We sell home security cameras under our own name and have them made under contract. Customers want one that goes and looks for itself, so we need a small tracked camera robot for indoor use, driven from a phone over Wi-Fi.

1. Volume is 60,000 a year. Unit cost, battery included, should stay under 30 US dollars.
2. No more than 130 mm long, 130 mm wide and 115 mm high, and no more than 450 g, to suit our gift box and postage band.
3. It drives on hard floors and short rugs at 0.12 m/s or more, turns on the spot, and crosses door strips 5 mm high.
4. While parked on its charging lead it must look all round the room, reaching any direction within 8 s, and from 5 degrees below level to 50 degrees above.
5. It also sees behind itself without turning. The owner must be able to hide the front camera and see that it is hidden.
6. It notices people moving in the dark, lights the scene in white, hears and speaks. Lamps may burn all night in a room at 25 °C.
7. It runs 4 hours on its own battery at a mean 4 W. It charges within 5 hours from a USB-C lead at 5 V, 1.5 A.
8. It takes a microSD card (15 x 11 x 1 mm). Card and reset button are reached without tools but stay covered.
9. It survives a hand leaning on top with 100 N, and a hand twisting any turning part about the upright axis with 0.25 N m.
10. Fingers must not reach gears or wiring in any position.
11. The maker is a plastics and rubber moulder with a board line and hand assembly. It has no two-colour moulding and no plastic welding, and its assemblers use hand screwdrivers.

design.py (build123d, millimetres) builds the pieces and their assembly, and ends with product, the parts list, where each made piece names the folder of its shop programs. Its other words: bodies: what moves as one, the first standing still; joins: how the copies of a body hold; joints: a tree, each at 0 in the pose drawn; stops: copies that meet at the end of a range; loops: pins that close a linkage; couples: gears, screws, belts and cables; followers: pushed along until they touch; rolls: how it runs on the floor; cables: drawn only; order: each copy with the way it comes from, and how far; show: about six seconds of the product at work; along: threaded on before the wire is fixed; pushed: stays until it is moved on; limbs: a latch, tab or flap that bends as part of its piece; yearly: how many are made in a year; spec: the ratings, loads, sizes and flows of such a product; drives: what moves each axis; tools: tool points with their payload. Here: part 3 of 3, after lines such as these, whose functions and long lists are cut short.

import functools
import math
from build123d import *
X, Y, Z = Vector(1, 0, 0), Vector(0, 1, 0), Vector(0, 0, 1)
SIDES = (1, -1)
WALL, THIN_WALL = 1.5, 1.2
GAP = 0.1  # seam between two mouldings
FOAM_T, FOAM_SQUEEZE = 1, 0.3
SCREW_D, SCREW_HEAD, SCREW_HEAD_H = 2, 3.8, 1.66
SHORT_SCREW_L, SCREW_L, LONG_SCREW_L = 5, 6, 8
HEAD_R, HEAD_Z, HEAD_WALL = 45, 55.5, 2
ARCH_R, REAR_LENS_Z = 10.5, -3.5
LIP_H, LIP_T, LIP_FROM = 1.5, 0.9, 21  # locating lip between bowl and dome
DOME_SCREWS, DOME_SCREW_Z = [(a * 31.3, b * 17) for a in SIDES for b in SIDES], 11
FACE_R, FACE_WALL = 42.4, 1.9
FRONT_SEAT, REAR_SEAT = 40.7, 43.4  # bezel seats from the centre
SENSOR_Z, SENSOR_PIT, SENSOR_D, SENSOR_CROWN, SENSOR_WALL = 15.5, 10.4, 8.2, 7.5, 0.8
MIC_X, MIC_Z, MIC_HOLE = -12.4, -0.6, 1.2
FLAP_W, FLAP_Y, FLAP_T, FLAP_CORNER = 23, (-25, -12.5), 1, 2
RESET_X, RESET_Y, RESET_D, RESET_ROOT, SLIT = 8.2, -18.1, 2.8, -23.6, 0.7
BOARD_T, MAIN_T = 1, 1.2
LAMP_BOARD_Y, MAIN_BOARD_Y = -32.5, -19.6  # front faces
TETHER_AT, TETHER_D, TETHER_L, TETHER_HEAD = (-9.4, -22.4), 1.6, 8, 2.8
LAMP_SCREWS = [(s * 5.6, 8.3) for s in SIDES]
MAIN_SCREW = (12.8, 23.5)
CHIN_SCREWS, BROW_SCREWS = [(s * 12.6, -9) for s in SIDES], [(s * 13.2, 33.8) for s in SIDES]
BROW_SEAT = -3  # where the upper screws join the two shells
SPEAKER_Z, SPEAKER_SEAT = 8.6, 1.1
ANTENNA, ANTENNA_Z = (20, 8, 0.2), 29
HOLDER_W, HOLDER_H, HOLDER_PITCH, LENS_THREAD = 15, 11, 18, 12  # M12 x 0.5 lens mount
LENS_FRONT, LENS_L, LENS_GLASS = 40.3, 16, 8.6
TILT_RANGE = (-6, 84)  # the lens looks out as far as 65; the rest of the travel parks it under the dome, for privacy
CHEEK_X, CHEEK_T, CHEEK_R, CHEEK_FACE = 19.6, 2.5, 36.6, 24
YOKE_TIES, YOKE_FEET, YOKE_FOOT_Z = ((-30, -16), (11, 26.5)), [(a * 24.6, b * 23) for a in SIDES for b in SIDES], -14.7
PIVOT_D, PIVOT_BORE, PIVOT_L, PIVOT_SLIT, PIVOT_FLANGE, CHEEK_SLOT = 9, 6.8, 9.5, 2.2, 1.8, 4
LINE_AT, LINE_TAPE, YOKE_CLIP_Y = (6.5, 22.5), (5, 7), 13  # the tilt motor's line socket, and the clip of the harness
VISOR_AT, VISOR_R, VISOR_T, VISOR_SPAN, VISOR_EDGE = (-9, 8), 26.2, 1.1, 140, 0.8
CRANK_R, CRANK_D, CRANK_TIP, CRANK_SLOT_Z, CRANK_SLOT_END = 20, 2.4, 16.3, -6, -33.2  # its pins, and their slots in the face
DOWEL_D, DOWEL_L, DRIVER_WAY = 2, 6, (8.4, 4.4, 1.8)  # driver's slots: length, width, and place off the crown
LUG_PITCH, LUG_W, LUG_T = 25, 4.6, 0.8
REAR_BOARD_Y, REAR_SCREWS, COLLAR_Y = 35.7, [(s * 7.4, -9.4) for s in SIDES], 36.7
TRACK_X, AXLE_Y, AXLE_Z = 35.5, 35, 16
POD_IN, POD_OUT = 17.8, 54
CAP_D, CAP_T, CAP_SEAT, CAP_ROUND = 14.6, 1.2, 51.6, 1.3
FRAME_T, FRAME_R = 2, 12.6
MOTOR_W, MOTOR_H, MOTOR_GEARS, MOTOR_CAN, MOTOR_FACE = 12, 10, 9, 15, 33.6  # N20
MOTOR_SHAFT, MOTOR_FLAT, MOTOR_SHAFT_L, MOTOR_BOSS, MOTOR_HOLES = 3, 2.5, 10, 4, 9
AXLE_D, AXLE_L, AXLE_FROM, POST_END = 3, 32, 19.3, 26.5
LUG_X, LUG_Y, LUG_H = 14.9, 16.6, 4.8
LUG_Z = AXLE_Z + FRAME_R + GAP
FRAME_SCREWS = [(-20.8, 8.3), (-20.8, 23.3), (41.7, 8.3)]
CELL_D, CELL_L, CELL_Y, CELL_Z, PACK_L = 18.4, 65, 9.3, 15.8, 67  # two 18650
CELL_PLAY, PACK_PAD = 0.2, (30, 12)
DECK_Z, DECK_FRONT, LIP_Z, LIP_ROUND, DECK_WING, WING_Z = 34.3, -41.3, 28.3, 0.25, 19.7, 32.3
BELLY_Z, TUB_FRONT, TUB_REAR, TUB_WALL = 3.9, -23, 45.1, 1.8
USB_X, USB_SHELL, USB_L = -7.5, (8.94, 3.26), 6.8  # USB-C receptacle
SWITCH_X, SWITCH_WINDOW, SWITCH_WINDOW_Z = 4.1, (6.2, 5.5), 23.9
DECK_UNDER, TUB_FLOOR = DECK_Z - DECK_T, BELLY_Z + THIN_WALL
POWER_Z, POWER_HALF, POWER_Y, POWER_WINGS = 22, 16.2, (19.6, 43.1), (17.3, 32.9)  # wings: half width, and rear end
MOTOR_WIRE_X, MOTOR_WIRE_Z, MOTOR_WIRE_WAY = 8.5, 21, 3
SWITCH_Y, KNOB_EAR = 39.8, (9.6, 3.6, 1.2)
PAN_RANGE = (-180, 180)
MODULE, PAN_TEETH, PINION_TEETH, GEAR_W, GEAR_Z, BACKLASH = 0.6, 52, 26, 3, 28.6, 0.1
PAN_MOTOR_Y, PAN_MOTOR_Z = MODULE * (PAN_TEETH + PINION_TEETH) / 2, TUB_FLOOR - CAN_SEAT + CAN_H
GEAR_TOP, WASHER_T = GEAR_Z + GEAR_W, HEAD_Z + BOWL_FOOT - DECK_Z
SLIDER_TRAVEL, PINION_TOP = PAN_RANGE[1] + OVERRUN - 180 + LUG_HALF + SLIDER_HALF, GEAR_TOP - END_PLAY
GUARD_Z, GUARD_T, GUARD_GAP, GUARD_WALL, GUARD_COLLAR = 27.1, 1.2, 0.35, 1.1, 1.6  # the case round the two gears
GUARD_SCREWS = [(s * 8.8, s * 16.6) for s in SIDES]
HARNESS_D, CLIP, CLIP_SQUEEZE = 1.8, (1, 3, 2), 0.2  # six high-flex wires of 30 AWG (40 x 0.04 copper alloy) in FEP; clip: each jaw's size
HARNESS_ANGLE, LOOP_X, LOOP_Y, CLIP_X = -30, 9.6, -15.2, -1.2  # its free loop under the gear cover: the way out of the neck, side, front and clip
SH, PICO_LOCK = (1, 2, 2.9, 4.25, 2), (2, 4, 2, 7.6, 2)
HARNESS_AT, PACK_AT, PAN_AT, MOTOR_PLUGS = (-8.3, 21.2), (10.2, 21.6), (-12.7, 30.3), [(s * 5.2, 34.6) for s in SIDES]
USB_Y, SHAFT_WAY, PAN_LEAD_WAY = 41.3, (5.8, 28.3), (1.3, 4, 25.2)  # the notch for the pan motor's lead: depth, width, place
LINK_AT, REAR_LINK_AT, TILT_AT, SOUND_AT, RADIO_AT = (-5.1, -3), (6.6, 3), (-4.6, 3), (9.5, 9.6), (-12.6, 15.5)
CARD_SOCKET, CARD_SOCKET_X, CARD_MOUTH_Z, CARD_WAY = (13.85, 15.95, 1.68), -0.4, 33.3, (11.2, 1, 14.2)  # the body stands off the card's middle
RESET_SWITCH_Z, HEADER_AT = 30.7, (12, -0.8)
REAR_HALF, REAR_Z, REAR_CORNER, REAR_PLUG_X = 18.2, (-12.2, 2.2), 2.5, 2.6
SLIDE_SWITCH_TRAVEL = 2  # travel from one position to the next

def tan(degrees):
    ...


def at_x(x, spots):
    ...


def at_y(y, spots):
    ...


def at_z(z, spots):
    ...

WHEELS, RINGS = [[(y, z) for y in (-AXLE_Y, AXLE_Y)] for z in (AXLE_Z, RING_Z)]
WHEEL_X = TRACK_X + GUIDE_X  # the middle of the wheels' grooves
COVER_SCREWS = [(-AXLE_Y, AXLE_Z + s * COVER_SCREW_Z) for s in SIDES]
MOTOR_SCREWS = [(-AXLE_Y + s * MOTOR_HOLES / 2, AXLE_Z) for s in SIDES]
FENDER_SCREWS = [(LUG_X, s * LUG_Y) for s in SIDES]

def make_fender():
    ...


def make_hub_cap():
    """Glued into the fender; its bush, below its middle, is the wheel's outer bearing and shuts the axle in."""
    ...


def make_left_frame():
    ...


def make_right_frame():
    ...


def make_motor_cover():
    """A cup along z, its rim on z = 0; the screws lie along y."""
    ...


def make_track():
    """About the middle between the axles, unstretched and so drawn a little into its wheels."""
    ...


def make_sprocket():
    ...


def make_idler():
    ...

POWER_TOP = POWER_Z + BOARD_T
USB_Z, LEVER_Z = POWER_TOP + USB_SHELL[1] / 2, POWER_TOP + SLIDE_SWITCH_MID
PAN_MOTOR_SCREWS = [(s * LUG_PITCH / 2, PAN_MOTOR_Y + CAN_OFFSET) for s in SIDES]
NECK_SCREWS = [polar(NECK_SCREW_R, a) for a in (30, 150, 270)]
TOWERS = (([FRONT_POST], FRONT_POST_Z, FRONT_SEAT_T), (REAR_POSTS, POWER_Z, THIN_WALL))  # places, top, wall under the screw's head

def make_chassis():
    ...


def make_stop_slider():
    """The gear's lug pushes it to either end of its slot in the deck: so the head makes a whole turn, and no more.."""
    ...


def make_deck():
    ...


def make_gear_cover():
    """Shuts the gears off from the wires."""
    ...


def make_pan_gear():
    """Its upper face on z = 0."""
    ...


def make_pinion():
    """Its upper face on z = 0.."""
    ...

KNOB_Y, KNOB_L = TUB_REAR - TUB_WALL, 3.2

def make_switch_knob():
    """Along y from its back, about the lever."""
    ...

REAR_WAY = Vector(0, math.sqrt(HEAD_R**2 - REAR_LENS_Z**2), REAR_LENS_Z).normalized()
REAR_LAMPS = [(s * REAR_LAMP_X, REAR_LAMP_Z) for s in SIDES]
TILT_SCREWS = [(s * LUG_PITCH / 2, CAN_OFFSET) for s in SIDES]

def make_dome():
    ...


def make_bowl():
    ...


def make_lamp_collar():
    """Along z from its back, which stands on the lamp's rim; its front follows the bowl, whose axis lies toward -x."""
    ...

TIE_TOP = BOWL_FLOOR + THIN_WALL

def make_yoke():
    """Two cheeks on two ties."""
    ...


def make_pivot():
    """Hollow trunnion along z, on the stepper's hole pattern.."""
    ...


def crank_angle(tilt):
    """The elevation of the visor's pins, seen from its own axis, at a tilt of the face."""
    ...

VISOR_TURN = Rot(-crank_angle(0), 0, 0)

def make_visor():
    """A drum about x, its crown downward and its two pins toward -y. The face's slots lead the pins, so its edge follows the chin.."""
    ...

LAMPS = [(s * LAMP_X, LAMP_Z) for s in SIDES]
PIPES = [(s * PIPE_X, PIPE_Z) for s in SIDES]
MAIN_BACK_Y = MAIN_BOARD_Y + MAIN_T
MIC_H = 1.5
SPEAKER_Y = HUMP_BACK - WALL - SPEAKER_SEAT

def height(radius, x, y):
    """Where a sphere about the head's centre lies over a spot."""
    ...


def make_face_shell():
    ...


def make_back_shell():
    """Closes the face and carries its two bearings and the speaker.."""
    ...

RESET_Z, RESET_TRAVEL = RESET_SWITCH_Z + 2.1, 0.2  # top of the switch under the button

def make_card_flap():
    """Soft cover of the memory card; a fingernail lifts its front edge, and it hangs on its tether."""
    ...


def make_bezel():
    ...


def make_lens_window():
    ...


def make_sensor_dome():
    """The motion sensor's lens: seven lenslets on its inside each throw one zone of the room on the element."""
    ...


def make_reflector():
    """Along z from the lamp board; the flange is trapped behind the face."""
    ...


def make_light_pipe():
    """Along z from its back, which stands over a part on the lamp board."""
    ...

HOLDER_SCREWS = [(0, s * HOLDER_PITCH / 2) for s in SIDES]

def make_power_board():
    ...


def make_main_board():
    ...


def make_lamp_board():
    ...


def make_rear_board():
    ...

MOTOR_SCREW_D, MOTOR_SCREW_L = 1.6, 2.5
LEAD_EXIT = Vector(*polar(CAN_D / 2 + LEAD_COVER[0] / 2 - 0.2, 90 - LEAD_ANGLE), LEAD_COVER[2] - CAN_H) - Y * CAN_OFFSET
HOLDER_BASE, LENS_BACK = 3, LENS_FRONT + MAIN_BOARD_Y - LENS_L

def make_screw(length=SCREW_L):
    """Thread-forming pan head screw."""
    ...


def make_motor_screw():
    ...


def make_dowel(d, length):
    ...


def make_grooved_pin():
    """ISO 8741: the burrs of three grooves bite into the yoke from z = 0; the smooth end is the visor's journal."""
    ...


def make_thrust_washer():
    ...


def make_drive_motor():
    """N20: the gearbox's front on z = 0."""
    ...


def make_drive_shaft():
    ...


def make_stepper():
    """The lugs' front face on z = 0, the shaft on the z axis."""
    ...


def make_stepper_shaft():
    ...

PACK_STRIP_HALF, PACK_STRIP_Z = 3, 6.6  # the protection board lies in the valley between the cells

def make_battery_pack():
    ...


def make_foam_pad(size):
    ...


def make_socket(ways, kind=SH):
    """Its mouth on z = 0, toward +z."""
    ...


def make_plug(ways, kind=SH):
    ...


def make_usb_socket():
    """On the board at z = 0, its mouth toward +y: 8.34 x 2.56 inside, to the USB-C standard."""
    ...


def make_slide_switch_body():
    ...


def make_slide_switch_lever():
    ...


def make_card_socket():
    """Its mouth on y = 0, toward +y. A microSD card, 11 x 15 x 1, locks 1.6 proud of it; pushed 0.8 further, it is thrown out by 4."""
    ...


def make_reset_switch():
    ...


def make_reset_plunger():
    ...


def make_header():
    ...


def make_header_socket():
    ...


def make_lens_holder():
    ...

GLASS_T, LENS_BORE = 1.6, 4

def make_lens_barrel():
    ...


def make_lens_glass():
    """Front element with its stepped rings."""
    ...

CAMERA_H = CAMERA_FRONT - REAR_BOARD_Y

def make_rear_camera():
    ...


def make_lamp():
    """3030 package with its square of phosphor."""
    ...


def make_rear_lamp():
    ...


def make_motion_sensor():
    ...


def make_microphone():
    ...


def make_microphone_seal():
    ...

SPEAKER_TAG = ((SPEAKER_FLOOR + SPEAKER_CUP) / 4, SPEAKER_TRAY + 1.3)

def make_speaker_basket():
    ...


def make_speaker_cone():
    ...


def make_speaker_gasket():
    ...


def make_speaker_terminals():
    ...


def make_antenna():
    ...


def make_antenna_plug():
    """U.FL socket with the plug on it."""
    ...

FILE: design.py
# ---------------------------------------------------------------- places


def facing(origin, way, across=None):
    """A place whose z points along way and whose x along across."""
    return Plane(origin, across or (Y if abs(way.X) else X), way).location


def screws(place, spots, way, length=SCREW_L):
    """Screws whose heads bear on the spots and point along way."""
    return [place * facing(spot, way) * (make_screw() if length == SCREW_L else make_screw(length)) for spot in spots]


def mouth(place, spot, kind=SH, toward=None):
    """The mouth of a socket on a board: upright, or lying with its mouth toward that way."""
    if toward:
        return place * Plane((*spot, kind[2] / 2), Z.cross(toward), toward).location
    return place * Pos(*spot, kind[3])


BASE, HEAD = Pos(), Pos(0, 0, HEAD_Z)
POWER_FACE = Pos(0, 0, POWER_TOP)
MAIN_FRONT, LAMP_FRONT = [HEAD * facing((0, y, 0), -Y) for y in (MAIN_BOARD_Y, LAMP_BOARD_Y)]
REAR_FRONT = HEAD * facing((0, REAR_BOARD_Y, 0), Y, -X)
PAN_MOTOR = facing((0, PAN_MOTOR_Y, PAN_MOTOR_Z), Z, -X)
TILT_MOTOR = HEAD * facing((CHEEK_FACE, 0, 0), -X)
POWER_SWITCH = POWER_FACE * Pos(SWITCH_X, SWITCH_Y) * Rot(0, 0, 180)
LEVER = Vector(SWITCH_X - SLIDE_SWITCH_TRAVEL / 2, SWITCH_Y, LEVER_Z)
SPEAKER = HEAD * facing((0, SPEAKER_Y, SPEAKER_Z), Y, -Z)
SEATS = [HEAD * facing((0, -FRONT_SEAT, 0), -Y), HEAD * facing(REAR_WAY * REAR_SEAT, REAR_WAY)]


def behind(front, thickness, spot):
    """A place on the back of a board; its y still points up."""
    return front * Pos(*spot, -thickness) * Rot(0, 180, 0)


LINK, REAR_LINK, TILT_LINK, SOUND = [mouth(behind(MAIN_FRONT, MAIN_T, spot), (0, 0)) for spot in (LINK_AT, REAR_LINK_AT, TILT_AT, SOUND_AT)]
HARNESS, PACK, PAN_LINK = mouth(POWER_FACE, HARNESS_AT, SH, -Y), mouth(POWER_FACE, PACK_AT, PICO_LOCK, -Y), mouth(POWER_FACE, PAN_AT)
MOTOR_MOUTHS = [mouth(POWER_FACE, spot) for spot in MOTOR_PLUGS]
REAR_MOUTH = mouth(behind(REAR_FRONT, BOARD_T, (REAR_PLUG_X, REAR_LENS_Z)), (0, 0), SH, -X)
LINE_MOUTH = mouth(HEAD * Pos(0, 0, TIE_TOP + FOAM_T), LINE_AT, SH, X)
VISOR = HEAD * Pos(0, *VISOR_AT) * VISOR_TURN
RADIO, RESET = [behind(MAIN_FRONT, MAIN_T, spot) for spot in (RADIO_AT, (RESET_X, RESET_SWITCH_Z))]

if __name__ == "__main__":
    assembly = Compound(children=[
        BASE * make_chassis(),  # Chassis-1
        BASE * make_deck(),  # Deck-1
        BASE * make_left_frame(),  # Left frame-1
        BASE * make_right_frame(),  # Right frame-1
        *[Rot(0, 0, a) * make_fender() for a in (0, 180)],  # Fender
        *[facing((s * CAP_SEAT, y, z), s * X, s * Y) * make_hub_cap() for s in SIDES for y, z in RINGS],  # Hub cap
        *[facing((s * POD_IN, *WHEELS[0]), -s * X) * make_motor_cover() for s in SIDES],  # Motor cover
        *[facing((s * MOTOR_FACE, *WHEELS[0]), s * X, -s * Y) * make_drive_motor() for s in SIDES],  # Drive motor
        *[facing((s * MOTOR_FACE, *WHEELS[0]), s * X, -s * Y) * make_drive_shaft() for s in SIDES],  # Drive shaft
        *[facing((s * (MOTOR_FACE + THIN_WALL), y, z), s * X) * make_motor_screw() for s in SIDES for y, z in MOTOR_SCREWS],  # Motor screw
        *[facing((s * WHEEL_X, *WHEELS[0]), s * X, -s * Y) * make_sprocket() for s in SIDES],  # Sprocket
        *[facing((s * WHEEL_X, *WHEELS[1]), s * X, s * Y) * make_idler() for s in SIDES],  # Idler
        *[facing((s * AXLE_FROM, *WHEELS[1]), s * X) * make_dowel(AXLE_D, AXLE_L) for s in SIDES],  # Axle
        *[Rot(0, 0, a) * Pos(TRACK_X, 0, AXLE_Z) * make_track() for a in (0, 180)],  # Track
        Pos(0, 0, CELL_Z) * make_battery_pack(),  # Battery pack-1
        *[facing((s * PACK_L / 2, 0, CELL_Z), s * X) * make_foam_pad(PACK_PAD) for s in SIDES],  # Pack pad
        Pos(0, 0, POWER_Z) * make_power_board(),  # Power board-1
        POWER_FACE * Pos(USB_X, USB_Y) * make_usb_socket(),  # USB socket-1
        POWER_SWITCH * make_slide_switch_body(),  # Power switch-1
        POWER_SWITCH * Pos(SLIDE_SWITCH_TRAVEL, 0) * make_slide_switch_lever(),  # Switch lever-1
        Pos(LEVER.X, KNOB_Y, LEVER.Z) * make_switch_knob(),  # Switch knob-1
        PAN_MOTOR * make_stepper(),  # Pan stepper-1
        TILT_MOTOR * make_stepper(),  # Tilt stepper-1
        PAN_MOTOR * make_stepper_shaft(),  # Pan shaft-1
        TILT_MOTOR * make_stepper_shaft(),  # Tilt shaft-1
        Pos(0, PAN_MOTOR_Y, PINION_TOP) * make_pinion(),  # Pinion-1
        Pos(0, 0, GEAR_TOP) * make_pan_gear(),  # Pan gear-1
        Pos(0, 0, GUARD_Z) * make_gear_cover(),  # Gear cover-1
        Pos(0, 0, GEAR_TOP + GAP) * make_stop_slider(),  # Stop slider-1
        Pos(0, 0, DECK_Z) * make_thrust_washer(),  # Thrust washer-1
        HEAD * make_bowl(),  # Bowl-1
        HEAD * make_dome(),  # Dome-1
        HEAD * make_yoke(),  # Yoke-1
        HEAD * facing((-CHEEK_FACE, 0, 0), X, -Y) * make_pivot(),  # Tilt pivot-1
        VISOR * make_visor(),  # Visor-1
        *[HEAD * facing((s * CHEEK_FACE, *VISOR_AT), -s * X) * make_grooved_pin() for s in SIDES],  # Visor dowel
        HEAD * Pos(LINE_AT[0] - SH[3] / 2, LINE_AT[1], TIE_TOP) * make_foam_pad(LINE_TAPE),  # Socket tape-1
        REAR_FRONT * Pos(0, 0, -BOARD_T) * make_rear_board(),  # Rear board-1
        REAR_FRONT * Pos(0, REAR_LENS_Z) * make_rear_camera(),  # Rear camera-1
        REAR_FRONT * Pos(0, REAR_LENS_Z, CAMERA_H - GLASS_T + 0.2) * make_lens_glass(),  # Rear camera glass-1
        *[REAR_FRONT * Pos(*spot) * make_rear_lamp() for spot in REAR_LAMPS],  # Rear lamp
        *[HEAD * facing((x, COLLAR_Y, z), Y, Vector(x, 0, z)) * make_lamp_collar() for x, z in REAR_LAMPS],  # Lamp collar
        *[seat * make_bezel() for seat in SEATS],  # Lens bezel
        *[seat * make_lens_window() for seat in SEATS],  # Lens window
        HEAD * make_face_shell(),  # Face shell-1
        HEAD * make_back_shell(),  # Back shell-1
        HEAD * make_card_flap(),  # Card flap-1
        LAMP_FRONT * Pos(0, SENSOR_Z) * make_sensor_dome(),  # Sensor dome-1
        *[LAMP_FRONT * Pos(*spot) * make_reflector() for spot in LAMPS],  # Reflector
        LAMP_FRONT * Pos(*PIPES[0], WALL) * make_light_pipe(),  # Status window-1
        LAMP_FRONT * Pos(*PIPES[1], WALL) * make_light_pipe(),  # Red window-1
        LAMP_FRONT * Pos(0, 0, -BOARD_T) * make_lamp_board(),  # Lamp board-1
        *[LAMP_FRONT * Pos(*spot) * make_lamp() for spot in LAMPS],  # Lamp
        LAMP_FRONT * Pos(0, SENSOR_Z) * make_motion_sensor(),  # Motion sensor-1
        LAMP_FRONT * Pos(MIC_X, MIC_Z) * make_microphone(),  # Microphone-1
        LAMP_FRONT * Pos(MIC_X, MIC_Z, MIC_H) * make_microphone_seal(),  # Microphone seal-1
        behind(LAMP_FRONT, BOARD_T, HEADER_AT) * make_header(),  # Pin header-1
        MAIN_FRONT * Pos(0, 0, -MAIN_T) * make_main_board(),  # Main board-1
        MAIN_FRONT * Pos(*HEADER_AT) * make_header_socket(),  # Header socket-1
        MAIN_FRONT * make_lens_holder(),  # Lens holder-1
        MAIN_FRONT * Pos(0, 0, LENS_BACK) * make_lens_barrel(),  # Lens barrel-1
        MAIN_FRONT * Pos(0, 0, LENS_BACK + LENS_L - GLASS_T + 0.2) * make_lens_glass(),  # Lens glass-1
        MAIN_FRONT * Pos(0, CARD_MOUTH_Z) * make_card_socket(),  # Card socket-1
        RESET * make_reset_switch(),  # Reset switch-1
        RESET * make_reset_plunger(),  # Reset plunger-1
        RADIO * make_antenna_plug(),  # Antenna plug-1
        HEAD * facing((0, -WALL, ANTENNA_Z), -Y) * make_antenna(),  # Antenna-1
        SPEAKER * make_speaker_basket(),  # Speaker basket-1
        SPEAKER * make_speaker_cone(),  # Speaker cone-1
        SPEAKER * make_speaker_gasket(),  # Speaker gasket-1
        SPEAKER * make_speaker_terminals(),  # Speaker terminals-1
        PACK * make_socket(4, PICO_LOCK),  # Pack socket-1
        PACK * make_plug(4, PICO_LOCK),  # Pack plug-1
        *[place * make_socket(2) for place in (*MOTOR_MOUTHS, SOUND)],  # Socket 2-way
        *[place * make_plug(2) for place in (*MOTOR_MOUTHS, SOUND)],  # Plug 2-way
        *[place * make_socket(5) for place in (PAN_LINK, TILT_LINK)],  # Socket 5-way
        *[place * make_plug(5) for place in (PAN_LINK, TILT_LINK, LINE_MOUTH)],  # Plug 5-way
        LINE_MOUTH * make_socket(5),  # Line socket-1
        REAR_LINK * make_socket(6),  # Socket 6-way-1
        *[place * make_socket(6) for place in (HARNESS, REAR_MOUTH)],  # Side socket 6-way
        *[place * make_plug(6) for place in (REAR_LINK, HARNESS, REAR_MOUTH)],  # Plug 6-way
        LINK * make_socket(7),  # Socket 7-way-1
        LINK * make_plug(7),  # Plug 7-way-1
        *[screw for s in SIDES for screw in screws(BASE, at_x(s * (POD_IN - WALL), COVER_SCREWS), -s * X)],  # Cover screw
        *[screw for s in SIDES for screw in screws(BASE, at_x(s * (POD_IN + FRAME_T), FRAME_SCREWS), s * X)],  # Frame screw
        *screws(BASE, [(s * x, y, LUG_Z + THIN_WALL) for s in SIDES for x, y in FENDER_SCREWS], Z),  # Fender screw
        *screws(BASE, at_z(PAN_MOTOR_Z, PAN_MOTOR_SCREWS), Z),  # Pan motor screw
        *screws(BASE, [spot for spots, top, seat in TOWERS for spot in at_z(top - seat, spots)], -Z, LONG_SCREW_L),  # Deck screw
        *screws(BASE, at_z(GEAR_TOP - THIN_WALL, NECK_SCREWS), -Z),  # Neck screw
        *screws(BASE, at_z(GUARD_Z, GUARD_SCREWS), -Z, SHORT_SCREW_L),  # Gear cover screw
        *screws(HEAD, at_z(DOME_SCREW_Z - WALL, DOME_SCREWS), -Z),  # Dome screw
        *screws(HEAD, at_z(YOKE_FOOT_Z + WALL, YOKE_FEET), Z),  # Yoke screw
        *screws(HEAD, at_x(CHEEK_FACE + LUG_T, TILT_SCREWS), X, SHORT_SCREW_L),  # Tilt screw
        *screws(HEAD, at_x(-CHEEK_FACE - PIVOT_FLANGE, TILT_SCREWS), -X),  # Pivot screw
        *screws(HEAD, at_y(REAR_BOARD_Y - BOARD_T, REAR_SCREWS), -Y),  # Rear board screw
        *screws(HEAD, at_y(LAMP_BOARD_Y + BOARD_T, LAMP_SCREWS) + at_y(MAIN_BACK_Y, HOLDER_SCREWS + [MAIN_SCREW]), Y),  # Board screw
        *screws(HEAD, at_y(MAIN_BACK_Y + THIN_WALL, CHIN_SCREWS) + at_y(BROW_SEAT + THIN_WALL, BROW_SCREWS), Y, LONG_SCREW_L),  # Shell screw
    ])


# ---------------------------------------------------------------- cables


def cable(d, colour, *runs):
    """A cable along straight runs with bends of a little over three diameters; runs: a body's name, then its corners."""
    corners = [(body, Vector(spot)) for body, *spots in runs for spot in spots]
    ways = [(b - a).normalized() for (_, a), (_, b) in zip(corners, corners[1:])]
    through = [(*corners[0], ways[0])]
    for (body, spot), before, after in zip(corners[1:], ways, ways[1:]):
        reach = 3.1 * d * tan(before.get_angle(after) / 2)
        through += [(body, spot - before * reach, before), (body, spot + after * reach, after)] if reach > 0.01 else [(body, spot, after)]
    through.append((*corners[-1], ways[-1]))
    return {"d": d, "finish": colour + " plastic", "through": [[body, [round(v, 2) for v in spot], [round(v, 3) for v in way]] for body, spot, way in through]}


def tail(place, across=0, kind=SH):
    """Where a wire leaves the back of a plug."""
    return (place * Pos(across, 0, kind[4])).position


def in_head(*spots):
    return [Vector(spot) + Z * HEAD_Z for spot in spots]


CELL_TOP, WIRE_TOP = CELL_Z + CELL_D / 2, DECK_UNDER - 0.5
OVER_CELLS, OVER_TIE = (CELL_TOP + GUARD_Z) / 2, TIE_TOP + HARNESS_D / 2 + GAP
WIRE_D, PACK_WIRE_D, BUNDLE_D = 0.7, 1.3, 1.7  # a single wire or a ribbon; 22 AWG; five or six wires of 32 AWG
STRAND = 1.15  # each bundle's distance from the middle of the pivot


def through_pivot(x, y, z, plug):
    """The last runs of a bundle that goes to the main board; it turns into the pivot at x."""
    return ("head", *in_head((x, y, z), (PIVOT_L - CHEEK_FACE, y, z))), ("face", *in_head((tail(plug).X, y, z)), tail(plug))


def harness():
    """From its plug to the gear cover's clip, round a free loop that shares the pan's twist with the neck, through the yoke's clip, and round the dome's rear tower."""
    plug = tail(HARNESS)
    loop = at_z(OVER_CELLS, [(plug.X, CELL_Y + 2.5), (plug.X, LOOP_Y), (LOOP_X, LOOP_Y), (LOOP_X, LOOP_X * tan(HARNESS_ANGLE)), (0, 0)])
    return cable(HARNESS_D, "white", ("chassis", plug, plug - Y * 3, *loop),
                 ("head", *in_head((0, 0, OVER_TIE), (0, 20.2, OVER_TIE), (-10, 20.2, OVER_TIE), (-20.6, 29.4, -15), (-32, 24.4, -7.5), (-38, 15, -4.5))),
                 *through_pivot(-38, 0, -STRAND, LINK))


def motor_wire(s, pole, colour):
    """From a terminal of the gear motor, through the front wall and over the cells to its plug."""
    x, y, end = s * (MOTOR_WIRE_X + pole / 2), -AXLE_Y + 4 * pole, tail(MOTOR_MOUTHS[s < 0], s * pole / 2)
    side, rise = s * (LUG_X - 3.05 + pole * 0.36), MOTOR_WIRE_Z + pole * 0.9
    return cable(WIRE_D, colour, ("chassis", (x - s * 0.7, y, AXLE_Z + 0.9), (x - s * 0.7, y + 0.6, rise), (x, TUB_FRONT - 4, MOTOR_WIRE_Z + 0.6 + pole * 0.2), (x, TUB_FRONT + 3.2, MOTOR_WIRE_Z + 1),
                                  (side, -CELL_Y - 5, OVER_CELLS - 1), (side, -CELL_Y, OVER_CELLS), (side, LUG_Y + 2, OVER_CELLS), (side, PAN_MOTOR_Y, WIRE_TOP),
                                  (side, PAN_MOTOR_Y + 6 + pole * 0.4, WIRE_TOP), (end.X, end.Y, WIRE_TOP), end))

def pack_wire(k, d, colour):
    end, x = tail(PACK, (k - 1.5) * PICO_LOCK[0], PICO_LOCK), 6 + 1.8 * k
    return cable(d, colour, ("chassis", (x, 0, CELL_Z + PACK_STRIP_Z), (x, 5, OVER_CELLS - 0.3), (x, CELL_Y + 2, OVER_CELLS - 0.3), (end.X, end.Y - 3, end.Z), end))


def speaker_wire(s, colour):
    start, tag = tail(SOUND, s / 2), Vector(SPEAKER_TAG[0], SPEAKER_Y - SPEAKER_TAG[1], HEAD_Z + SPEAKER_Z + s)
    return cable(WIRE_D, colour, ("face", start, start + Y * 6, tag - Y * 6, tag))


PAN_EXIT, TILT_EXIT = [(place * Pos(LEAD_EXIT)).position for place in (PAN_MOTOR, TILT_MOTOR)]
LINE_IN, LINE_OUT = tail(LINE_MOUTH), (LINE_MOUTH * Pos(0, 0, -SH[3])).position
PAN_LEAD = Vector(PAN_LEAD_WAY[0] / 2 - POWER_WINGS[0], PAN_LEAD_WAY[2], 0)
COAX = (RADIO * Pos(0, 3, 1.8)).position
FEED = Vector(2 - ANTENNA[0] / 2, -WALL - ANTENNA[2], HEAD_Z + ANTENNA_Z)


def copies(name, *numbers):
    return [f"{name}-{k}" for k in numbers]


def put(names, way=None, travel=30, **more):
    return {"put": names.split(", ") if isinstance(names, str) else names, **({"from": list(way), "travel": travel} if way else {}), **more}


def moulded(folder, material, finish):
    return {"folder": folder, "material": material, "finish": finish}


def bought(name, material, finish, grams, **more):
    return {"bought": name, "material": material, "finish": finish, "grams": grams, **more}


def pod_steps(k, s, frame):
    """Builds one pod on the chassis."""
    return [
        {"group": frame, "steps": [put(f"{frame}-1"), put(f"Drive motor-{k}, Drive shaft-{k}", -s * X, 40), put(copies("Motor screw", 2 * k - 1, 2 * k), s * X, 10),
                                   put(f"Motor cover-{k}", -s * X, 15), put(copies("Cover screw", 2 * k - 1, 2 * k), -s * X, 20), put(f"Axle-{k}", s * X, 10)]},
        put(f"@{frame}", s * X, 40),
        put(copies("Frame screw", 3 * k - 2, 3 * k - 1, 3 * k), s * X, 40),
        put(f"Sprocket-{k}, Idler-{k}", s * X, 30),
        put(f"Track-{k}", s * X, 30),
        {"group": f"fender {k}", "steps": [put(f"Fender-{k}"), put(copies("Hub cap", 2 * k - 1, 2 * k), s * X, 12)]},
        put(f"@fender {k}", path=[[s * (DECK_WING + 0.2 - POD_IN), 0, 0], [0, 0, 40]]),
        put(copies("Fender screw", 2 * k - 1, 2 * k), Z, 15),
    ]


GREY, WHITE, BLACK, GLOSS_BLACK, NATURAL = "#c3c3c8 plastic", "#f6f6f8 plastic", "black plastic", "#242426 plastic", "#efe9d8 plastic"
N20 = "micro metal gear motor N20, 3 V, 100 rpm"
PAN_STEPPER, TILT_STEPPER = [f"geared stepper motor 20BYJ, 5 V, 1:{ratio}, can 20 mm, shaft 5 mm" for ratio in (32, 64)]
SWITCH, LENS, CAMERA = "slide switch SPDT, 8.5 x 3.7, 2 mm travel, lever 4, right angle", "M12 x 0.5 lens, 2.8 mm, 115 degrees on a 1/3-inch sensor", "compact USB camera module, 2 MP, 5 V"
SOCKETS = {"Power board-1": ["USB socket-1", "Power switch-1", "Pack socket-1", "Side socket 6-way-1", "Socket 5-way-1", *copies("Socket 2-way", 1, 2)],
           "Rear board-1": ["Rear camera-1", "Side socket 6-way-2", *copies("Rear lamp", 1, 2)],
           "Lamp board-1": ["Motion sensor-1", "Microphone-1", "Pin header-1", *copies("Lamp", 1, 2)],
           "Main board-1": ["Header socket-1", "Card socket-1", "Reset switch-1", "Antenna plug-1", "Socket 2-way-3", "Socket 5-way-2", "Socket 6-way-1", "Socket 7-way-1"]}
LOUDSPEAKER, SPEAKER_PARTS = "small loudspeaker 20 x 4, 8 ohm, 0.5 W", [f"Speaker {part}-1" for part in ("basket", "cone", "gasket", "terminals")]
TACTILE = "side-push tactile switch 3.5 x 2.9, 1.6 N, 0.2 mm travel"
TONGUE_ROOT = Vector(RESET_X, RESET_ROOT + 0.2, height(FACE_R - FLAP_T / 2, RESET_X, RESET_ROOT))
FACE_PLUGS = ["Plug 2-way-3", "Plug 5-way-2", "Plug 6-way-1", "Plug 7-way-1"]
DRIVE = {"rated": 0.03, "peak": 0.12, "speed": 600}
STEP_TORQUE, STEP_SPEED, PAN_RATIO = 0.025, 60, PAN_TEETH / PINION_TEETH

product = {
    "name": "Tracked home security camera robot",
    "yearly": 60000,
    "pieces": {
        "Chassis": moulded("chassis", "ABS", GREY),
        "Deck": moulded("deck", "ABS", GREY),
        "Left frame": moulded("left_frame", "ABS", GREY),
        "Right frame": moulded("right_frame", "ABS", GREY),
        "Fender": moulded("fender", "ABS", WHITE),
        "Hub cap": moulded("hub_cap", "ABS", "#e9e9ec plastic"),
        "Motor cover": moulded("motor_cover", "ABS", GREY),
        "Sprocket": moulded("sprocket", "acetal (POM)", BLACK),
        "Idler": moulded("idler", "acetal (POM)", BLACK),
        "Track": moulded("track", "rubber NR", "black rubber"),
        "Switch knob": moulded("switch_knob", "ABS", WHITE),
        "Pinion": moulded("pinion", "PA6", NATURAL),
        "Pan gear": moulded("pan_gear", "acetal (POM)", "white plastic"),
        "Gear cover": moulded("gear_cover", "ABS", GREY),
        "Stop slider": moulded("stop_slider", "acetal (POM)", "white plastic"),
        "Bowl": moulded("bowl", "ABS", GREY),
        "Dome": moulded("dome", "ABS", GLOSS_BLACK),
        "Yoke": moulded("yoke", "ABS", BLACK),
        "Tilt pivot": moulded("tilt_pivot", "acetal (POM)", "white plastic"),
        "Visor": moulded("visor", "acetal (POM)", GLOSS_BLACK),
        "Lamp collar": moulded("lamp_collar", "ABS", BLACK),
        "Lens bezel": moulded("lens_bezel", "ABS", BLACK),
        "Lens window": moulded("lens_window", "acrylic", "clear"),
        "Face shell": moulded("face_shell", "ABS", GLOSS_BLACK),
        "Back shell": moulded("back_shell", "ABS", GLOSS_BLACK),
        "Card flap": moulded("card_flap", "TPU", "#303032 plastic"),
        "Sensor dome": moulded("sensor_dome", "HDPE", "#141416 plastic"),
        "Reflector": moulded("reflector", "ABS", "#f8f2b0 plastic"),
        "Status window": moulded("light_pipe", "PC", "white plastic"),
        "Red window": moulded("light_pipe", "PC", "#f01820 plastic"),
        "Power board": {"folder": "power_board", "material": "FR4", "finish": "green plastic"},
        "Main board": {"folder": "main_board", "material": "FR4", "finish": "green plastic"},
        "Lamp board": {"folder": "lamp_board", "material": "FR4", "finish": "white plastic"},
        "Rear board": {"folder": "rear_board", "material": "FR4", "finish": "green plastic"},
        "Drive motor": bought(N20, "steel", "zinc steel", 8.5, threads=[{"male": False, "d": MOTOR_SCREW_D, "pitch": 0.35, "from": [s * MOTOR_HOLES / 2, 0, 0], "to": [s * MOTOR_HOLES / 2, 0, -1.5]} for s in SIDES]),
        "Drive shaft": bought(N20, "steel", "steel", 1.5),
        "Pan stepper": bought(PAN_STEPPER, "steel", "zinc steel", 19),
        "Pan shaft": bought(PAN_STEPPER, "brass", "brass", 1.5),
        "Tilt stepper": bought(TILT_STEPPER, "steel", "zinc steel", 19),
        "Tilt shaft": bought(TILT_STEPPER, "brass", "brass", 1.5),
        "Battery pack": bought("lithium-ion pack 1S2P of 18650 cells, 3.7 V, 5000 mAh, with protection board and thermistor (NTC 100 k)", "steel", "#2a6fc9 plastic", 95),
        "Pack pad": bought("self-adhesive foam pad 30 x 12 x 1", "foam", "black rubber", 0.05),
        "Socket tape": bought("double-sided foam tape 7 x 5 x 1", "foam", "black rubber", 0.01),
        "Thrust washer": bought("PTFE washer 25 x 35 x 0.5", "PTFE", "white plastic", 0.5),
        "Axle": {"bought": f"ISO2338 {AXLE_D}x{AXLE_L}"},
        "Visor dowel": bought(f"half-length grooved pin ISO 8741, {DOWEL_D} x {DOWEL_L}", "steel", "zinc steel", 0.15),
        "USB socket": bought("USB-C receptacle, 6 pins, 5 V 3 A", "stainless steel", "dark grey paint", 0.7),
        "Power switch": bought(SWITCH, "zinc steel", "zinc steel", 0.24),
        "Switch lever": bought(SWITCH, "pom", BLACK, 0.04),
        "Rear camera": bought(CAMERA, "plastic", BLACK, 0.9),
        "Rear camera glass": bought(CAMERA, "glass", "#7a6ce8 plastic", 0.2),
        "Lens holder": bought("M12 x 0.5 lens holder, screws 18 apart", "plastic", BLACK, 1.2, threads=[{"male": False, "d": LENS_THREAD, "pitch": 0.5, "from": [0, 0, HOLDER_H], "to": [0, 0, HOLDER_BASE]}]),
        "Lens barrel": bought(LENS, "plastic", BLACK, 3.5, threads=[{"male": True, "d": LENS_THREAD, "pitch": 0.5, "from": [0, 0, LENS_L - 4], "to": [0, 0, 0]}]),
        "Lens glass": bought(LENS, "glass", "#7a6ce8 plastic", 0.2),
        "Lamp": bought("white LED 3030, 3 V 150 mA", "silicone", "#fff200 plastic", 0.05),
        "Rear lamp": bought("white straw-hat LED 5 mm, 3 V 60 mA", "epoxy", "#f3f0a0 plastic", 0.2),
        "Motion sensor": bought("digital passive infrared sensor TO-46, 3.3 V", "steel", "steel", 0.3),
        "Microphone": bought("surface-mount electret microphone 4 x 1.5, -42 dB", "aluminium", "aluminium", 0.05),
        "Microphone seal": bought("self-adhesive foam ring 4 x 2 x 1", "foam", "black rubber", 0.01),
        "Speaker basket": bought(LOUDSPEAKER, "zinc steel", "zinc steel", 2.4),
        "Speaker cone": bought(LOUDSPEAKER, "paper or polyester film", "black", 0.08, flexible=True),
        "Speaker gasket": bought(LOUDSPEAKER, "grey board", "grey", 0.04),
        "Speaker terminals": bought(LOUDSPEAKER, "epoxy board with solder pads", "green", 0.01),
        "Antenna": bought("self-adhesive film antenna 2.4 GHz, 20 x 8", "polyimide", "#b5762a plastic", 0.3),
        "Antenna plug": bought("U.FL coaxial socket with plug", "brass", "gold", 0.05),
        "Card socket": bought("microSD card socket Hirose DM3AT, push-push, throws the card 4 mm", "stainless steel", "steel", 0.5),
        "Reset switch": bought(TACTILE, "stainless steel", "steel", 0.04),
        "Reset plunger": bought(TACTILE, "PA6", BLACK, 0.01),
        "Pin header": bought("stacking pin header 2 x 4, 1.27 mm", "brass", BLACK, 0.2),
        "Header socket": bought("pin socket 2 x 4, 1.27 mm", "plastic", BLACK, 0.15),
        "Pack socket": bought("Molex Pico-Lock 2.0 surface-mount socket, 4-way, 5 A", "PA6", BLACK, 0.3),
        "Pack plug": bought("Molex Pico-Lock 2.0 plug, 4-way, 5 A", "PA6", BLACK, 0.2),
        "Line socket": bought("in-line socket for a JST SH plug, 5-way, 1 A", "PA6", NATURAL, 0.15),
        "Side socket 6-way": bought("JST SH side-entry socket, 6-way, 1 A", "PA6", NATURAL, 0.15),
        **{f"Socket {n}-way": bought(f"JST SH socket, {n}-way, 1 A", "PA6", NATURAL, 0.1) for n in (2, 5, 6, 7)},
        **{f"Plug {n}-way": bought(f"JST SH plug, {n}-way, 1 A", "PA6", "white plastic", 0.1) for n in (2, 5, 6, 7)},
        "Motor screw": {"bought": f"ISO7045 M{MOTOR_SCREW_D}x{MOTOR_SCREW_L}"},  # with a locking patch; the gearbox takes 1.5 of thread at most
        **{f"{name} screw": {"bought": f"TAPPING {SCREW_D}x{SHORT_SCREW_L}"} for name in ("Tilt", "Gear cover")},
        **{f"{name} screw": {"bought": f"TAPPING {SCREW_D}x{SCREW_L}"} for name in ("Cover", "Frame", "Fender", "Pan motor", "Neck", "Dome", "Yoke", "Pivot", "Rear board", "Board")},
        **{f"{name} screw": {"bought": f"TAPPING {SCREW_D}x{LONG_SCREW_L}"} for name in ("Deck", "Shell")},
    },
    "bodies": {
        "chassis": ["Chassis-1"],
        "left sprocket": ["Sprocket-1", "Drive shaft-1"],
        "right sprocket": ["Sprocket-2", "Drive shaft-2"],
        "left idler": ["Idler-1"],
        "right idler": ["Idler-2"],
        "switch": ["Switch lever-1", "Switch knob-1"],
        "plunger": ["Reset plunger-1"],
        "pinion": ["Pinion-1", "Pan shaft-1"],
        "slider": ["Stop slider-1"],
        "head": ["Bowl-1", "Dome-1", "Yoke-1", "Pan gear-1", "Tilt pivot-1", "Tilt stepper-1", "Rear board-1", *SOCKETS["Rear board-1"], "Rear camera glass-1", "Plug 6-way-3", "Lens bezel-2", "Lens window-2",
                 "Socket tape-1", "Line socket-1", "Plug 5-way-3", *copies("Visor dowel", 1, 2), *copies("Lamp collar", 1, 2),
                 *[f"{name} screw-{k + 1}" for name, count in (("Rear board", 2), ("Neck", 3), ("Dome", 4), ("Yoke", 4), ("Tilt", 2), ("Pivot", 2)) for k in range(count)]],
        "visor": ["Visor-1"],
        "face": ["Face shell-1", "Back shell-1", "Card flap-1", "Tilt shaft-1", "Sensor dome-1", "Status window-1", "Red window-1", "Lens bezel-1", "Lens window-1", *copies("Reflector", 1, 2),
                 "Lamp board-1", *SOCKETS["Lamp board-1"], "Main board-1", *SOCKETS["Main board-1"], *FACE_PLUGS, "Lens holder-1", "Lens barrel-1", "Lens glass-1", *SPEAKER_PARTS, "Antenna-1",
                 "Microphone seal-1", *copies("Board screw", 1, 2, 3, 4, 5), *copies("Shell screw", 1, 2, 3, 4)],
    },
    "joins": [
        *[[part, board, "solder"] for board, parts in SOCKETS.items() for part in parts],
        *[[f"Plug {n}-way-{k}", f"Socket {n}-way-{k}", "press"] for n, count in ((2, 3), (5, 2), (6, 1), (7, 1)) for k in range(1, count + 1)],
        *[[f"Plug 6-way-{k + 1}", f"Side socket 6-way-{k}", "press"] for k in (1, 2)],
        ["Pack plug-1", "Pack socket-1", "press"], ["Plug 5-way-3", "Line socket-1", "press"],
        *[[name, "Battery pack-1", "glue"] for name in copies("Pack pad", 1, 2)], ["Socket tape-1", "Yoke-1", "glue"], ["Line socket-1", "Socket tape-1", "glue"],
        *[[f"Sprocket-{k}", f"Drive shaft-{k}", "press"] for k in (1, 2)],
        *[[f"Hub cap-{k}", f"Fender-{(k + 1) // 2}", "glue"] for k in (1, 2, 3, 4)],
        ["Axle-1", "Left frame-1", "press"], ["Axle-2", "Right frame-1", "press"], *[[name, "Yoke-1", "press"] for name in copies("Visor dowel", 1, 2)],
        ["Pinion-1", "Pan shaft-1", "press"], ["Switch knob-1", "Switch lever-1", "press"], ["Tilt shaft-1", "Back shell-1", "press"],
        ["Sensor dome-1", "Face shell-1", "press"], *[[name, "Face shell-1", "glue"] for name in ("Status window-1", "Red window-1")],
        *[[name, "Bowl-1", "glue"] for name in copies("Lamp collar", 1, 2)],
        *[[f"{name}-{k}", shell, "glue"] for name in ("Lens bezel", "Lens window") for k, shell in ((1, "Face shell-1"), (2, "Bowl-1"))],
        ["Lens barrel-1", "Lens holder-1", "glue"], ["Microphone seal-1", "Microphone-1", "glue"], ["Speaker gasket-1", "Back shell-1", "glue"], ["Antenna-1", "Back shell-1", "glue"],
        ["Card flap-1", "Face shell-1", "snap"],
    ],
    "joints": [
        *[{"name": f"{side} {name}", "type": "hinge", "on": "chassis", "moves": f"{side} {wheel}", "at": [s * TRACK_X, *spot], "axis": [1, 0, 0]}
          for side, s in (("left", 1), ("right", -1)) for name, wheel, spot in (("drive", "sprocket", WHEELS[0]), ("idler", "idler", WHEELS[1]))],
        {"name": "pan", "type": "hinge", "on": "chassis", "moves": "head", "at": [0, 0, DECK_Z], "axis": [0, 0, 1], "range": PAN_RANGE},
        {"name": "pan stop", "type": "hinge", "on": "chassis", "moves": "slider", "at": [0, 0, DECK_UNDER], "axis": [0, 0, 1], "range": [-SLIDER_TRAVEL, SLIDER_TRAVEL]},
        {"name": "pan pinion", "type": "hinge", "on": "chassis", "moves": "pinion", "at": [0, PAN_MOTOR_Y, GEAR_TOP], "axis": [0, 0, 1]},
        {"name": "tilt", "type": "hinge", "on": "head", "moves": "face", "at": [0, 0, HEAD_Z], "axis": [-1, 0, 0], "range": TILT_RANGE},
        {"name": "visor", "type": "hinge", "on": "head", "moves": "visor", "at": list(VISOR.position), "axis": [-1, 0, 0], "range": [crank_angle(tilt) - crank_angle(0) for tilt in TILT_RANGE]},
        {"name": "power", "type": "slide", "on": "chassis", "moves": "switch", "at": list(LEVER), "axis": [1, 0, 0], "range": [0, SLIDE_SWITCH_TRAVEL]},
        {"name": "reset", "type": "slide", "on": "face", "moves": "plunger", "at": list(RESET.position), "axis": [0, 0, -1], "range": [0, RESET_TRAVEL]},
    ],
    "loops": [{"between": ["face", "visor"], "type": "slot", "at": list((VISOR * Pos(0, -CRANK_R, 0)).position), "axis": [1, 0, 0], "along": [0, 1, 0]}],
    "limbs": [{"name": "reset button", "of": "Card flap-1", "at": list(TONGUE_ROOT + Z * HEAD_Z), "axis": [-1, 0, 0], "range": [0, 2.75],
               "box": [[RESET_X - (RESET_D + GAP) / 2, TONGUE_ROOT.Y, RESET_Z - 3], [RESET_X + (RESET_D + GAP) / 2, RESET_Y + (RESET_D + GAP) / 2, FACE_R]]}],
    "followers": [{"joint": "reset", "between": ["Reset plunger-1", "Card flap-1"], "toward": -1},
                  {"joint": "pan stop", "between": ["Stop slider-1", "Pan gear-1"], "pushed": True}],
    "stops": [{"joint": "power", "at": at, "between": ["Switch lever-1", "Power switch-1"]} for at in (0, SLIDE_SWITCH_TRAVEL)]
    + [{"joint": "pan stop", "at": s * SLIDER_TRAVEL, "between": ["Stop slider-1", "Deck-1"]} for s in SIDES],
    "couples": [
        *[{"follows": f"{side} idler", "drive": f"{side} drive", "between": [f"Idler-{k}", f"Sprocket-{k}"], "belt": f"Track-{k}"} for k, side in ((1, "left"), (2, "right"))],
        {"follows": "pan pinion", "drive": "pan", "ratio": -PAN_RATIO, "between": ["Pinion-1", "Pan gear-1"]},
    ],
    "drives": [
        {"joint": "left drive", "by": ["Drive motor-1", "Drive shaft-1"], **DRIVE},
        {"joint": "right drive", "by": ["Drive motor-2", "Drive shaft-2"], **DRIVE},
        {"joint": "pan", "by": ["Pan stepper-1", "Pan shaft-1"], "rated": 0.022, "peak": 0.022, "speed": 2 * STEP_SPEED / PAN_RATIO},  # half the tilt motor's reduction
        {"joint": "tilt", "by": ["Tilt stepper-1", "Tilt shaft-1"], "rated": STEP_TORQUE, "peak": STEP_TORQUE, "speed": STEP_SPEED / 2},
    ],
    "rolls": {"along": [0, -1, 0], "wheels": [["left drive", "Sprocket-1"], ["right drive", "Sprocket-2"]], "driven_by": "left drive"},
    "tools": [{"on": "Lens glass-1", "at": [0, -LENS_FRONT, HEAD_Z], "payload_kg": 0}],
    # VUSB: 5 V, 1.5 A from the USB-C socket to the switching charger on the power board, which fills the pack in under 4 hours.
    # VBAT: 3.7 V from the pack (protection board and thermistor inside), 1.1 A on average and 3.2 A at most (both tracks stalled
    #   and 1 A at 5 V, on a pack at 3.0 V), by two wires of 22 AWG and the thermistor's to the 5 A plug and a 4 A fuse.
    # VSYS: VBAT behind a MOSFET that the power switch opens, which stops every drive. It feeds two DRV8838 (0.6 A a stalled
    #   track motor, two wires each), the step-up converter, and by a 2.8 V regulator the base's controller.
    # The base's controller measures VBAT and reads the USB and charger lines. It pulses the track motors down to 3 V, steps the
    #   pan motor (ULN2003, 5 V, 0.15 A, one ribbon), reports the charge, and cuts the head off at 3.2 V, once the card is closed.
    # 5 V, 1 A at most: through a switch and a 1.5 A fuse, and by the six-wire harness (two 1 A contacts for each pole, and the
    #   serial link) up the neck and through the pivot to the main board. There it feeds the tilt motor (ULN2003, 0.15 A, a 5-way
    #   lead that parts at the line socket), the rear board (camera and lamps, 6-way lead) and, by the pin header, the lamp board.
    #   The harness's upper plug is 7-way, with one way empty: it is too wide for every other socket. Its lower plug is 6-way, and
    #   passes the neck.
    # 3.3 V, 0.3 A and 1.2 V, 0.3 A: made on the main board for processor, flash, card, radio (antenna by coax) and amplifier
    #   (speaker, two wires); motion sensor, light sensor and microphone take 3.3 V by the pin header. From 3.3 V come 2.8 V,
    #   30 mA for the image sensor, and 1.8 V, 80 mA for its pins and the processor's memory.
    # There are no brakes or encoders: both steppers count steps from a stop, and hold by their gearing.
    "cables": [
        *[motor_wire(s, pole, colour) for s in SIDES for pole, colour in ((1, "red"), (-1, "black"))],
        *[pack_wire(*wire) for wire in ((0, PACK_WIRE_D, "red"), (1, PACK_WIRE_D, "black"), (2, WIRE_D, "yellow"))],
        harness(),
        cable(WIRE_D, "green", ("chassis", PAN_EXIT, PAN_EXIT + Z * 2.5, PAN_LEAD + Z * (POWER_Z - 3), PAN_LEAD + Z * WIRE_TOP, (*PAN_AT, WIRE_TOP), tail(PAN_LINK))),
        cable(WIRE_D, "blue", ("head", TILT_EXIT, TILT_EXIT - X * 7, *in_head((24.2, 17.2, -8.5), (19, 20, -11.5)), LINE_IN + X * 5, LINE_IN)),
        cable(BUNDLE_D, "orange", ("head", LINE_OUT, LINE_OUT - X * 11, *in_head((-20.5, 31, -13), (-33, 25, -5), (-39.6, 13, -1))), *through_pivot(-40, -STRAND, STRAND, TILT_LINK)),
        cable(BUNDLE_D, "grey", ("head", tail(REAR_MOUTH), tail(REAR_MOUTH) - X * 18, *in_head((-35.4, 21.5, -0.5), (-37.4, 13, STRAND))), *through_pivot(-37.4, STRAND, STRAND, REAR_LINK)),
        *[speaker_wire(s, colour) for s, colour in ((1, "red"), (-1, "black"))],
        cable(0.8, "black", ("face", COAX, COAX + Z * 3, FEED - Y * 4, FEED)),
    ],
    "order": [
        put("Chassis-1"),
        put("Pan stepper-1, Pan shaft-1", Z),
        put(copies("Pan motor screw", 1, 2), Z),
        {"group": "power", "steps": [put("Power board-1"), put([*SOCKETS["Power board-1"], "Switch lever-1"], Z, 10)]},
        put("Switch knob-1", path=[[0, -KNOB_L, 0], [0, 0, 15]]),
        put("@power", path=[[0, -2.2, 0], [0, 0, 25]]),
        put("Plug 5-way-1", Z, 15),
        put("Pack plug-1", -Y, 10),
        {"group": "pack", "steps": [put("Battery pack-1"), put("Pack pad-1", X, 5), put("Pack pad-2", -X, 5)]},
        put("@pack", Z, 30),
        *pod_steps(1, 1, "Left frame"),
        *pod_steps(2, -1, "Right frame"),
        {"group": "lamps", "steps": [put("Lamp board-1"), put("Motion sensor-1, Microphone-1, Lamp-1, Lamp-2", -Y, 10), put("Microphone seal-1", -Y, 5), put("Pin header-1", Y, 10)]},
        {"group": "camera", "steps": [put("Main board-1"), put("Header socket-1, Card socket-1", -Y, 10), put([*SOCKETS["Main board-1"][2:], "Reset plunger-1"], Y, 10), put("Lens holder-1", -Y, 10),
                                      put(copies("Board screw", 3, 4), Y, 10), put("Lens barrel-1, Lens glass-1", -Y, 15)]},
        {"group": "back", "steps": [put("Back shell-1"), put([*SPEAKER_PARTS, "Antenna-1"], -Y, 35), put("Visor-1", -Z, 45)]},
        {"group": "face", "steps": [put("Face shell-1"), put("Sensor dome-1, Status window-1, Red window-1, Reflector-1, Reflector-2", Y, 45), put("@lamps", Y, 40), put(copies("Board screw", 1, 2), Y, 40),
                                    put("Card flap-1", Z, 30), put("@camera", Y, 45, aside={"Card flap-1": [0, 0, TETHER_L - GAP]}),  # the flap hangs open on its tether
                                    put("Board screw-5", Y), put(FACE_PLUGS, Y, 20), put("@back", Y, 45), put(copies("Shell screw", 1, 2, 3, 4), Y, 40),
                                    put("Lens bezel-1", -Y, 8), put("Lens window-1", -Y, 8)]},
        {"group": "gimbal", "steps": [put("Yoke-1"), put("Socket tape-1", Z, 5), put("@face", Z, 60), put("Visor dowel-1", X, 10), put("Visor dowel-2", -X, 10),
                                      put("Tilt stepper-1, Tilt shaft-1", X, 15), put("Tilt pivot-1", -X, 15), put(copies("Tilt screw", 1, 2), X, 20), put(copies("Pivot screw", 1, 2), -X, 10),
                                      put("Line socket-1", Z, 60), put("Plug 5-way-3", path=[[SH[3] - 1, 0, 0], [0, 0, 60]])]},
        {"group": "rear", "steps": [put("Rear board-1"), put("Rear camera-1, Rear camera glass-1, Rear lamp-1, Rear lamp-2", Y, 10), put("Side socket 6-way-2", -Y, 10), put("Plug 6-way-3", -X, 20)]},
        {"group": "head", "steps": [put("Bowl-1"), put("Lens bezel-2", REAR_WAY, 8), put("Lens window-2", REAR_WAY, 8),
                                    put("@rear", path=[[0, -10, 0], [0, 0, 30]]), put(copies("Rear board screw", 1, 2), -Y, 10), put(copies("Lamp collar", 1, 2), Y, 10),
                                    put("@gimbal", path=[[0, 0, 2], [0, 0, 40]]), put(copies("Yoke screw", 1, 2, 3, 4), Z, 50),
                                    put("Dome-1", path=[[0, 0, LIP_H + GAP], [0, -2.2, 8], [0, 0, 50]]), put(copies("Dome screw", 1, 2, 3, 4), -Z, 40),
                                    put("Thrust washer-1", -Z, 10), put("Deck-1", -Z, 10), put("Stop slider-1", -Z, 10), put("Pan gear-1", -Z, 15), put(copies("Neck screw", 1, 2, 3), -Z, 15),
                                    put("Gear cover-1", -Z, 15), put(copies("Gear cover screw", 1, 2), -Z, 15)]},
        put(copies("Plug 2-way", 1, 2), Z, 15),
        put("Plug 6-way-2", path=[[0, 1.2 - SH[3], 0], [0, 0, 15]]),
        put("Pinion-1", Z, 15),
        put("@head", Z, 30),
        put(copies("Deck screw", 1, 2, 3), -Z, 35),
    ],
    "show": [
        {"move": {"left drive": 360, "right drive": 360}, "seconds": 1.2},
        {"light": True, "move": {"pan": 70, "tilt": 6}, "seconds": 1.2},
        {"move": {"pan": -110, "tilt": 6}, "seconds": 1.8},
        {"move": {"pan": 0, "tilt": 55}, "seconds": 1.4},
        {"move": {"pan": 0, "tilt": 0}, "seconds": 1.2},
        {"move": {"left drive": 0, "right drive": 0}, "seconds": 1},
    ],
    "spec": {"size": [108, 114, 100.5], "grams": 380, "volts": 3.7, "watts": 4, "run_hours": 4,
             "loads": [{"on": "Dome-1", "newtons": 100, "way": [0, 0, -1], "at": [0, 0, HEAD_Z + HEAD_R]},  # a hand leans on it
                       {"joint": "pan", "newton_metres": 0.25}]},  # a hand twists the head: the stepper gives way at this, and the stop takes the rest
}
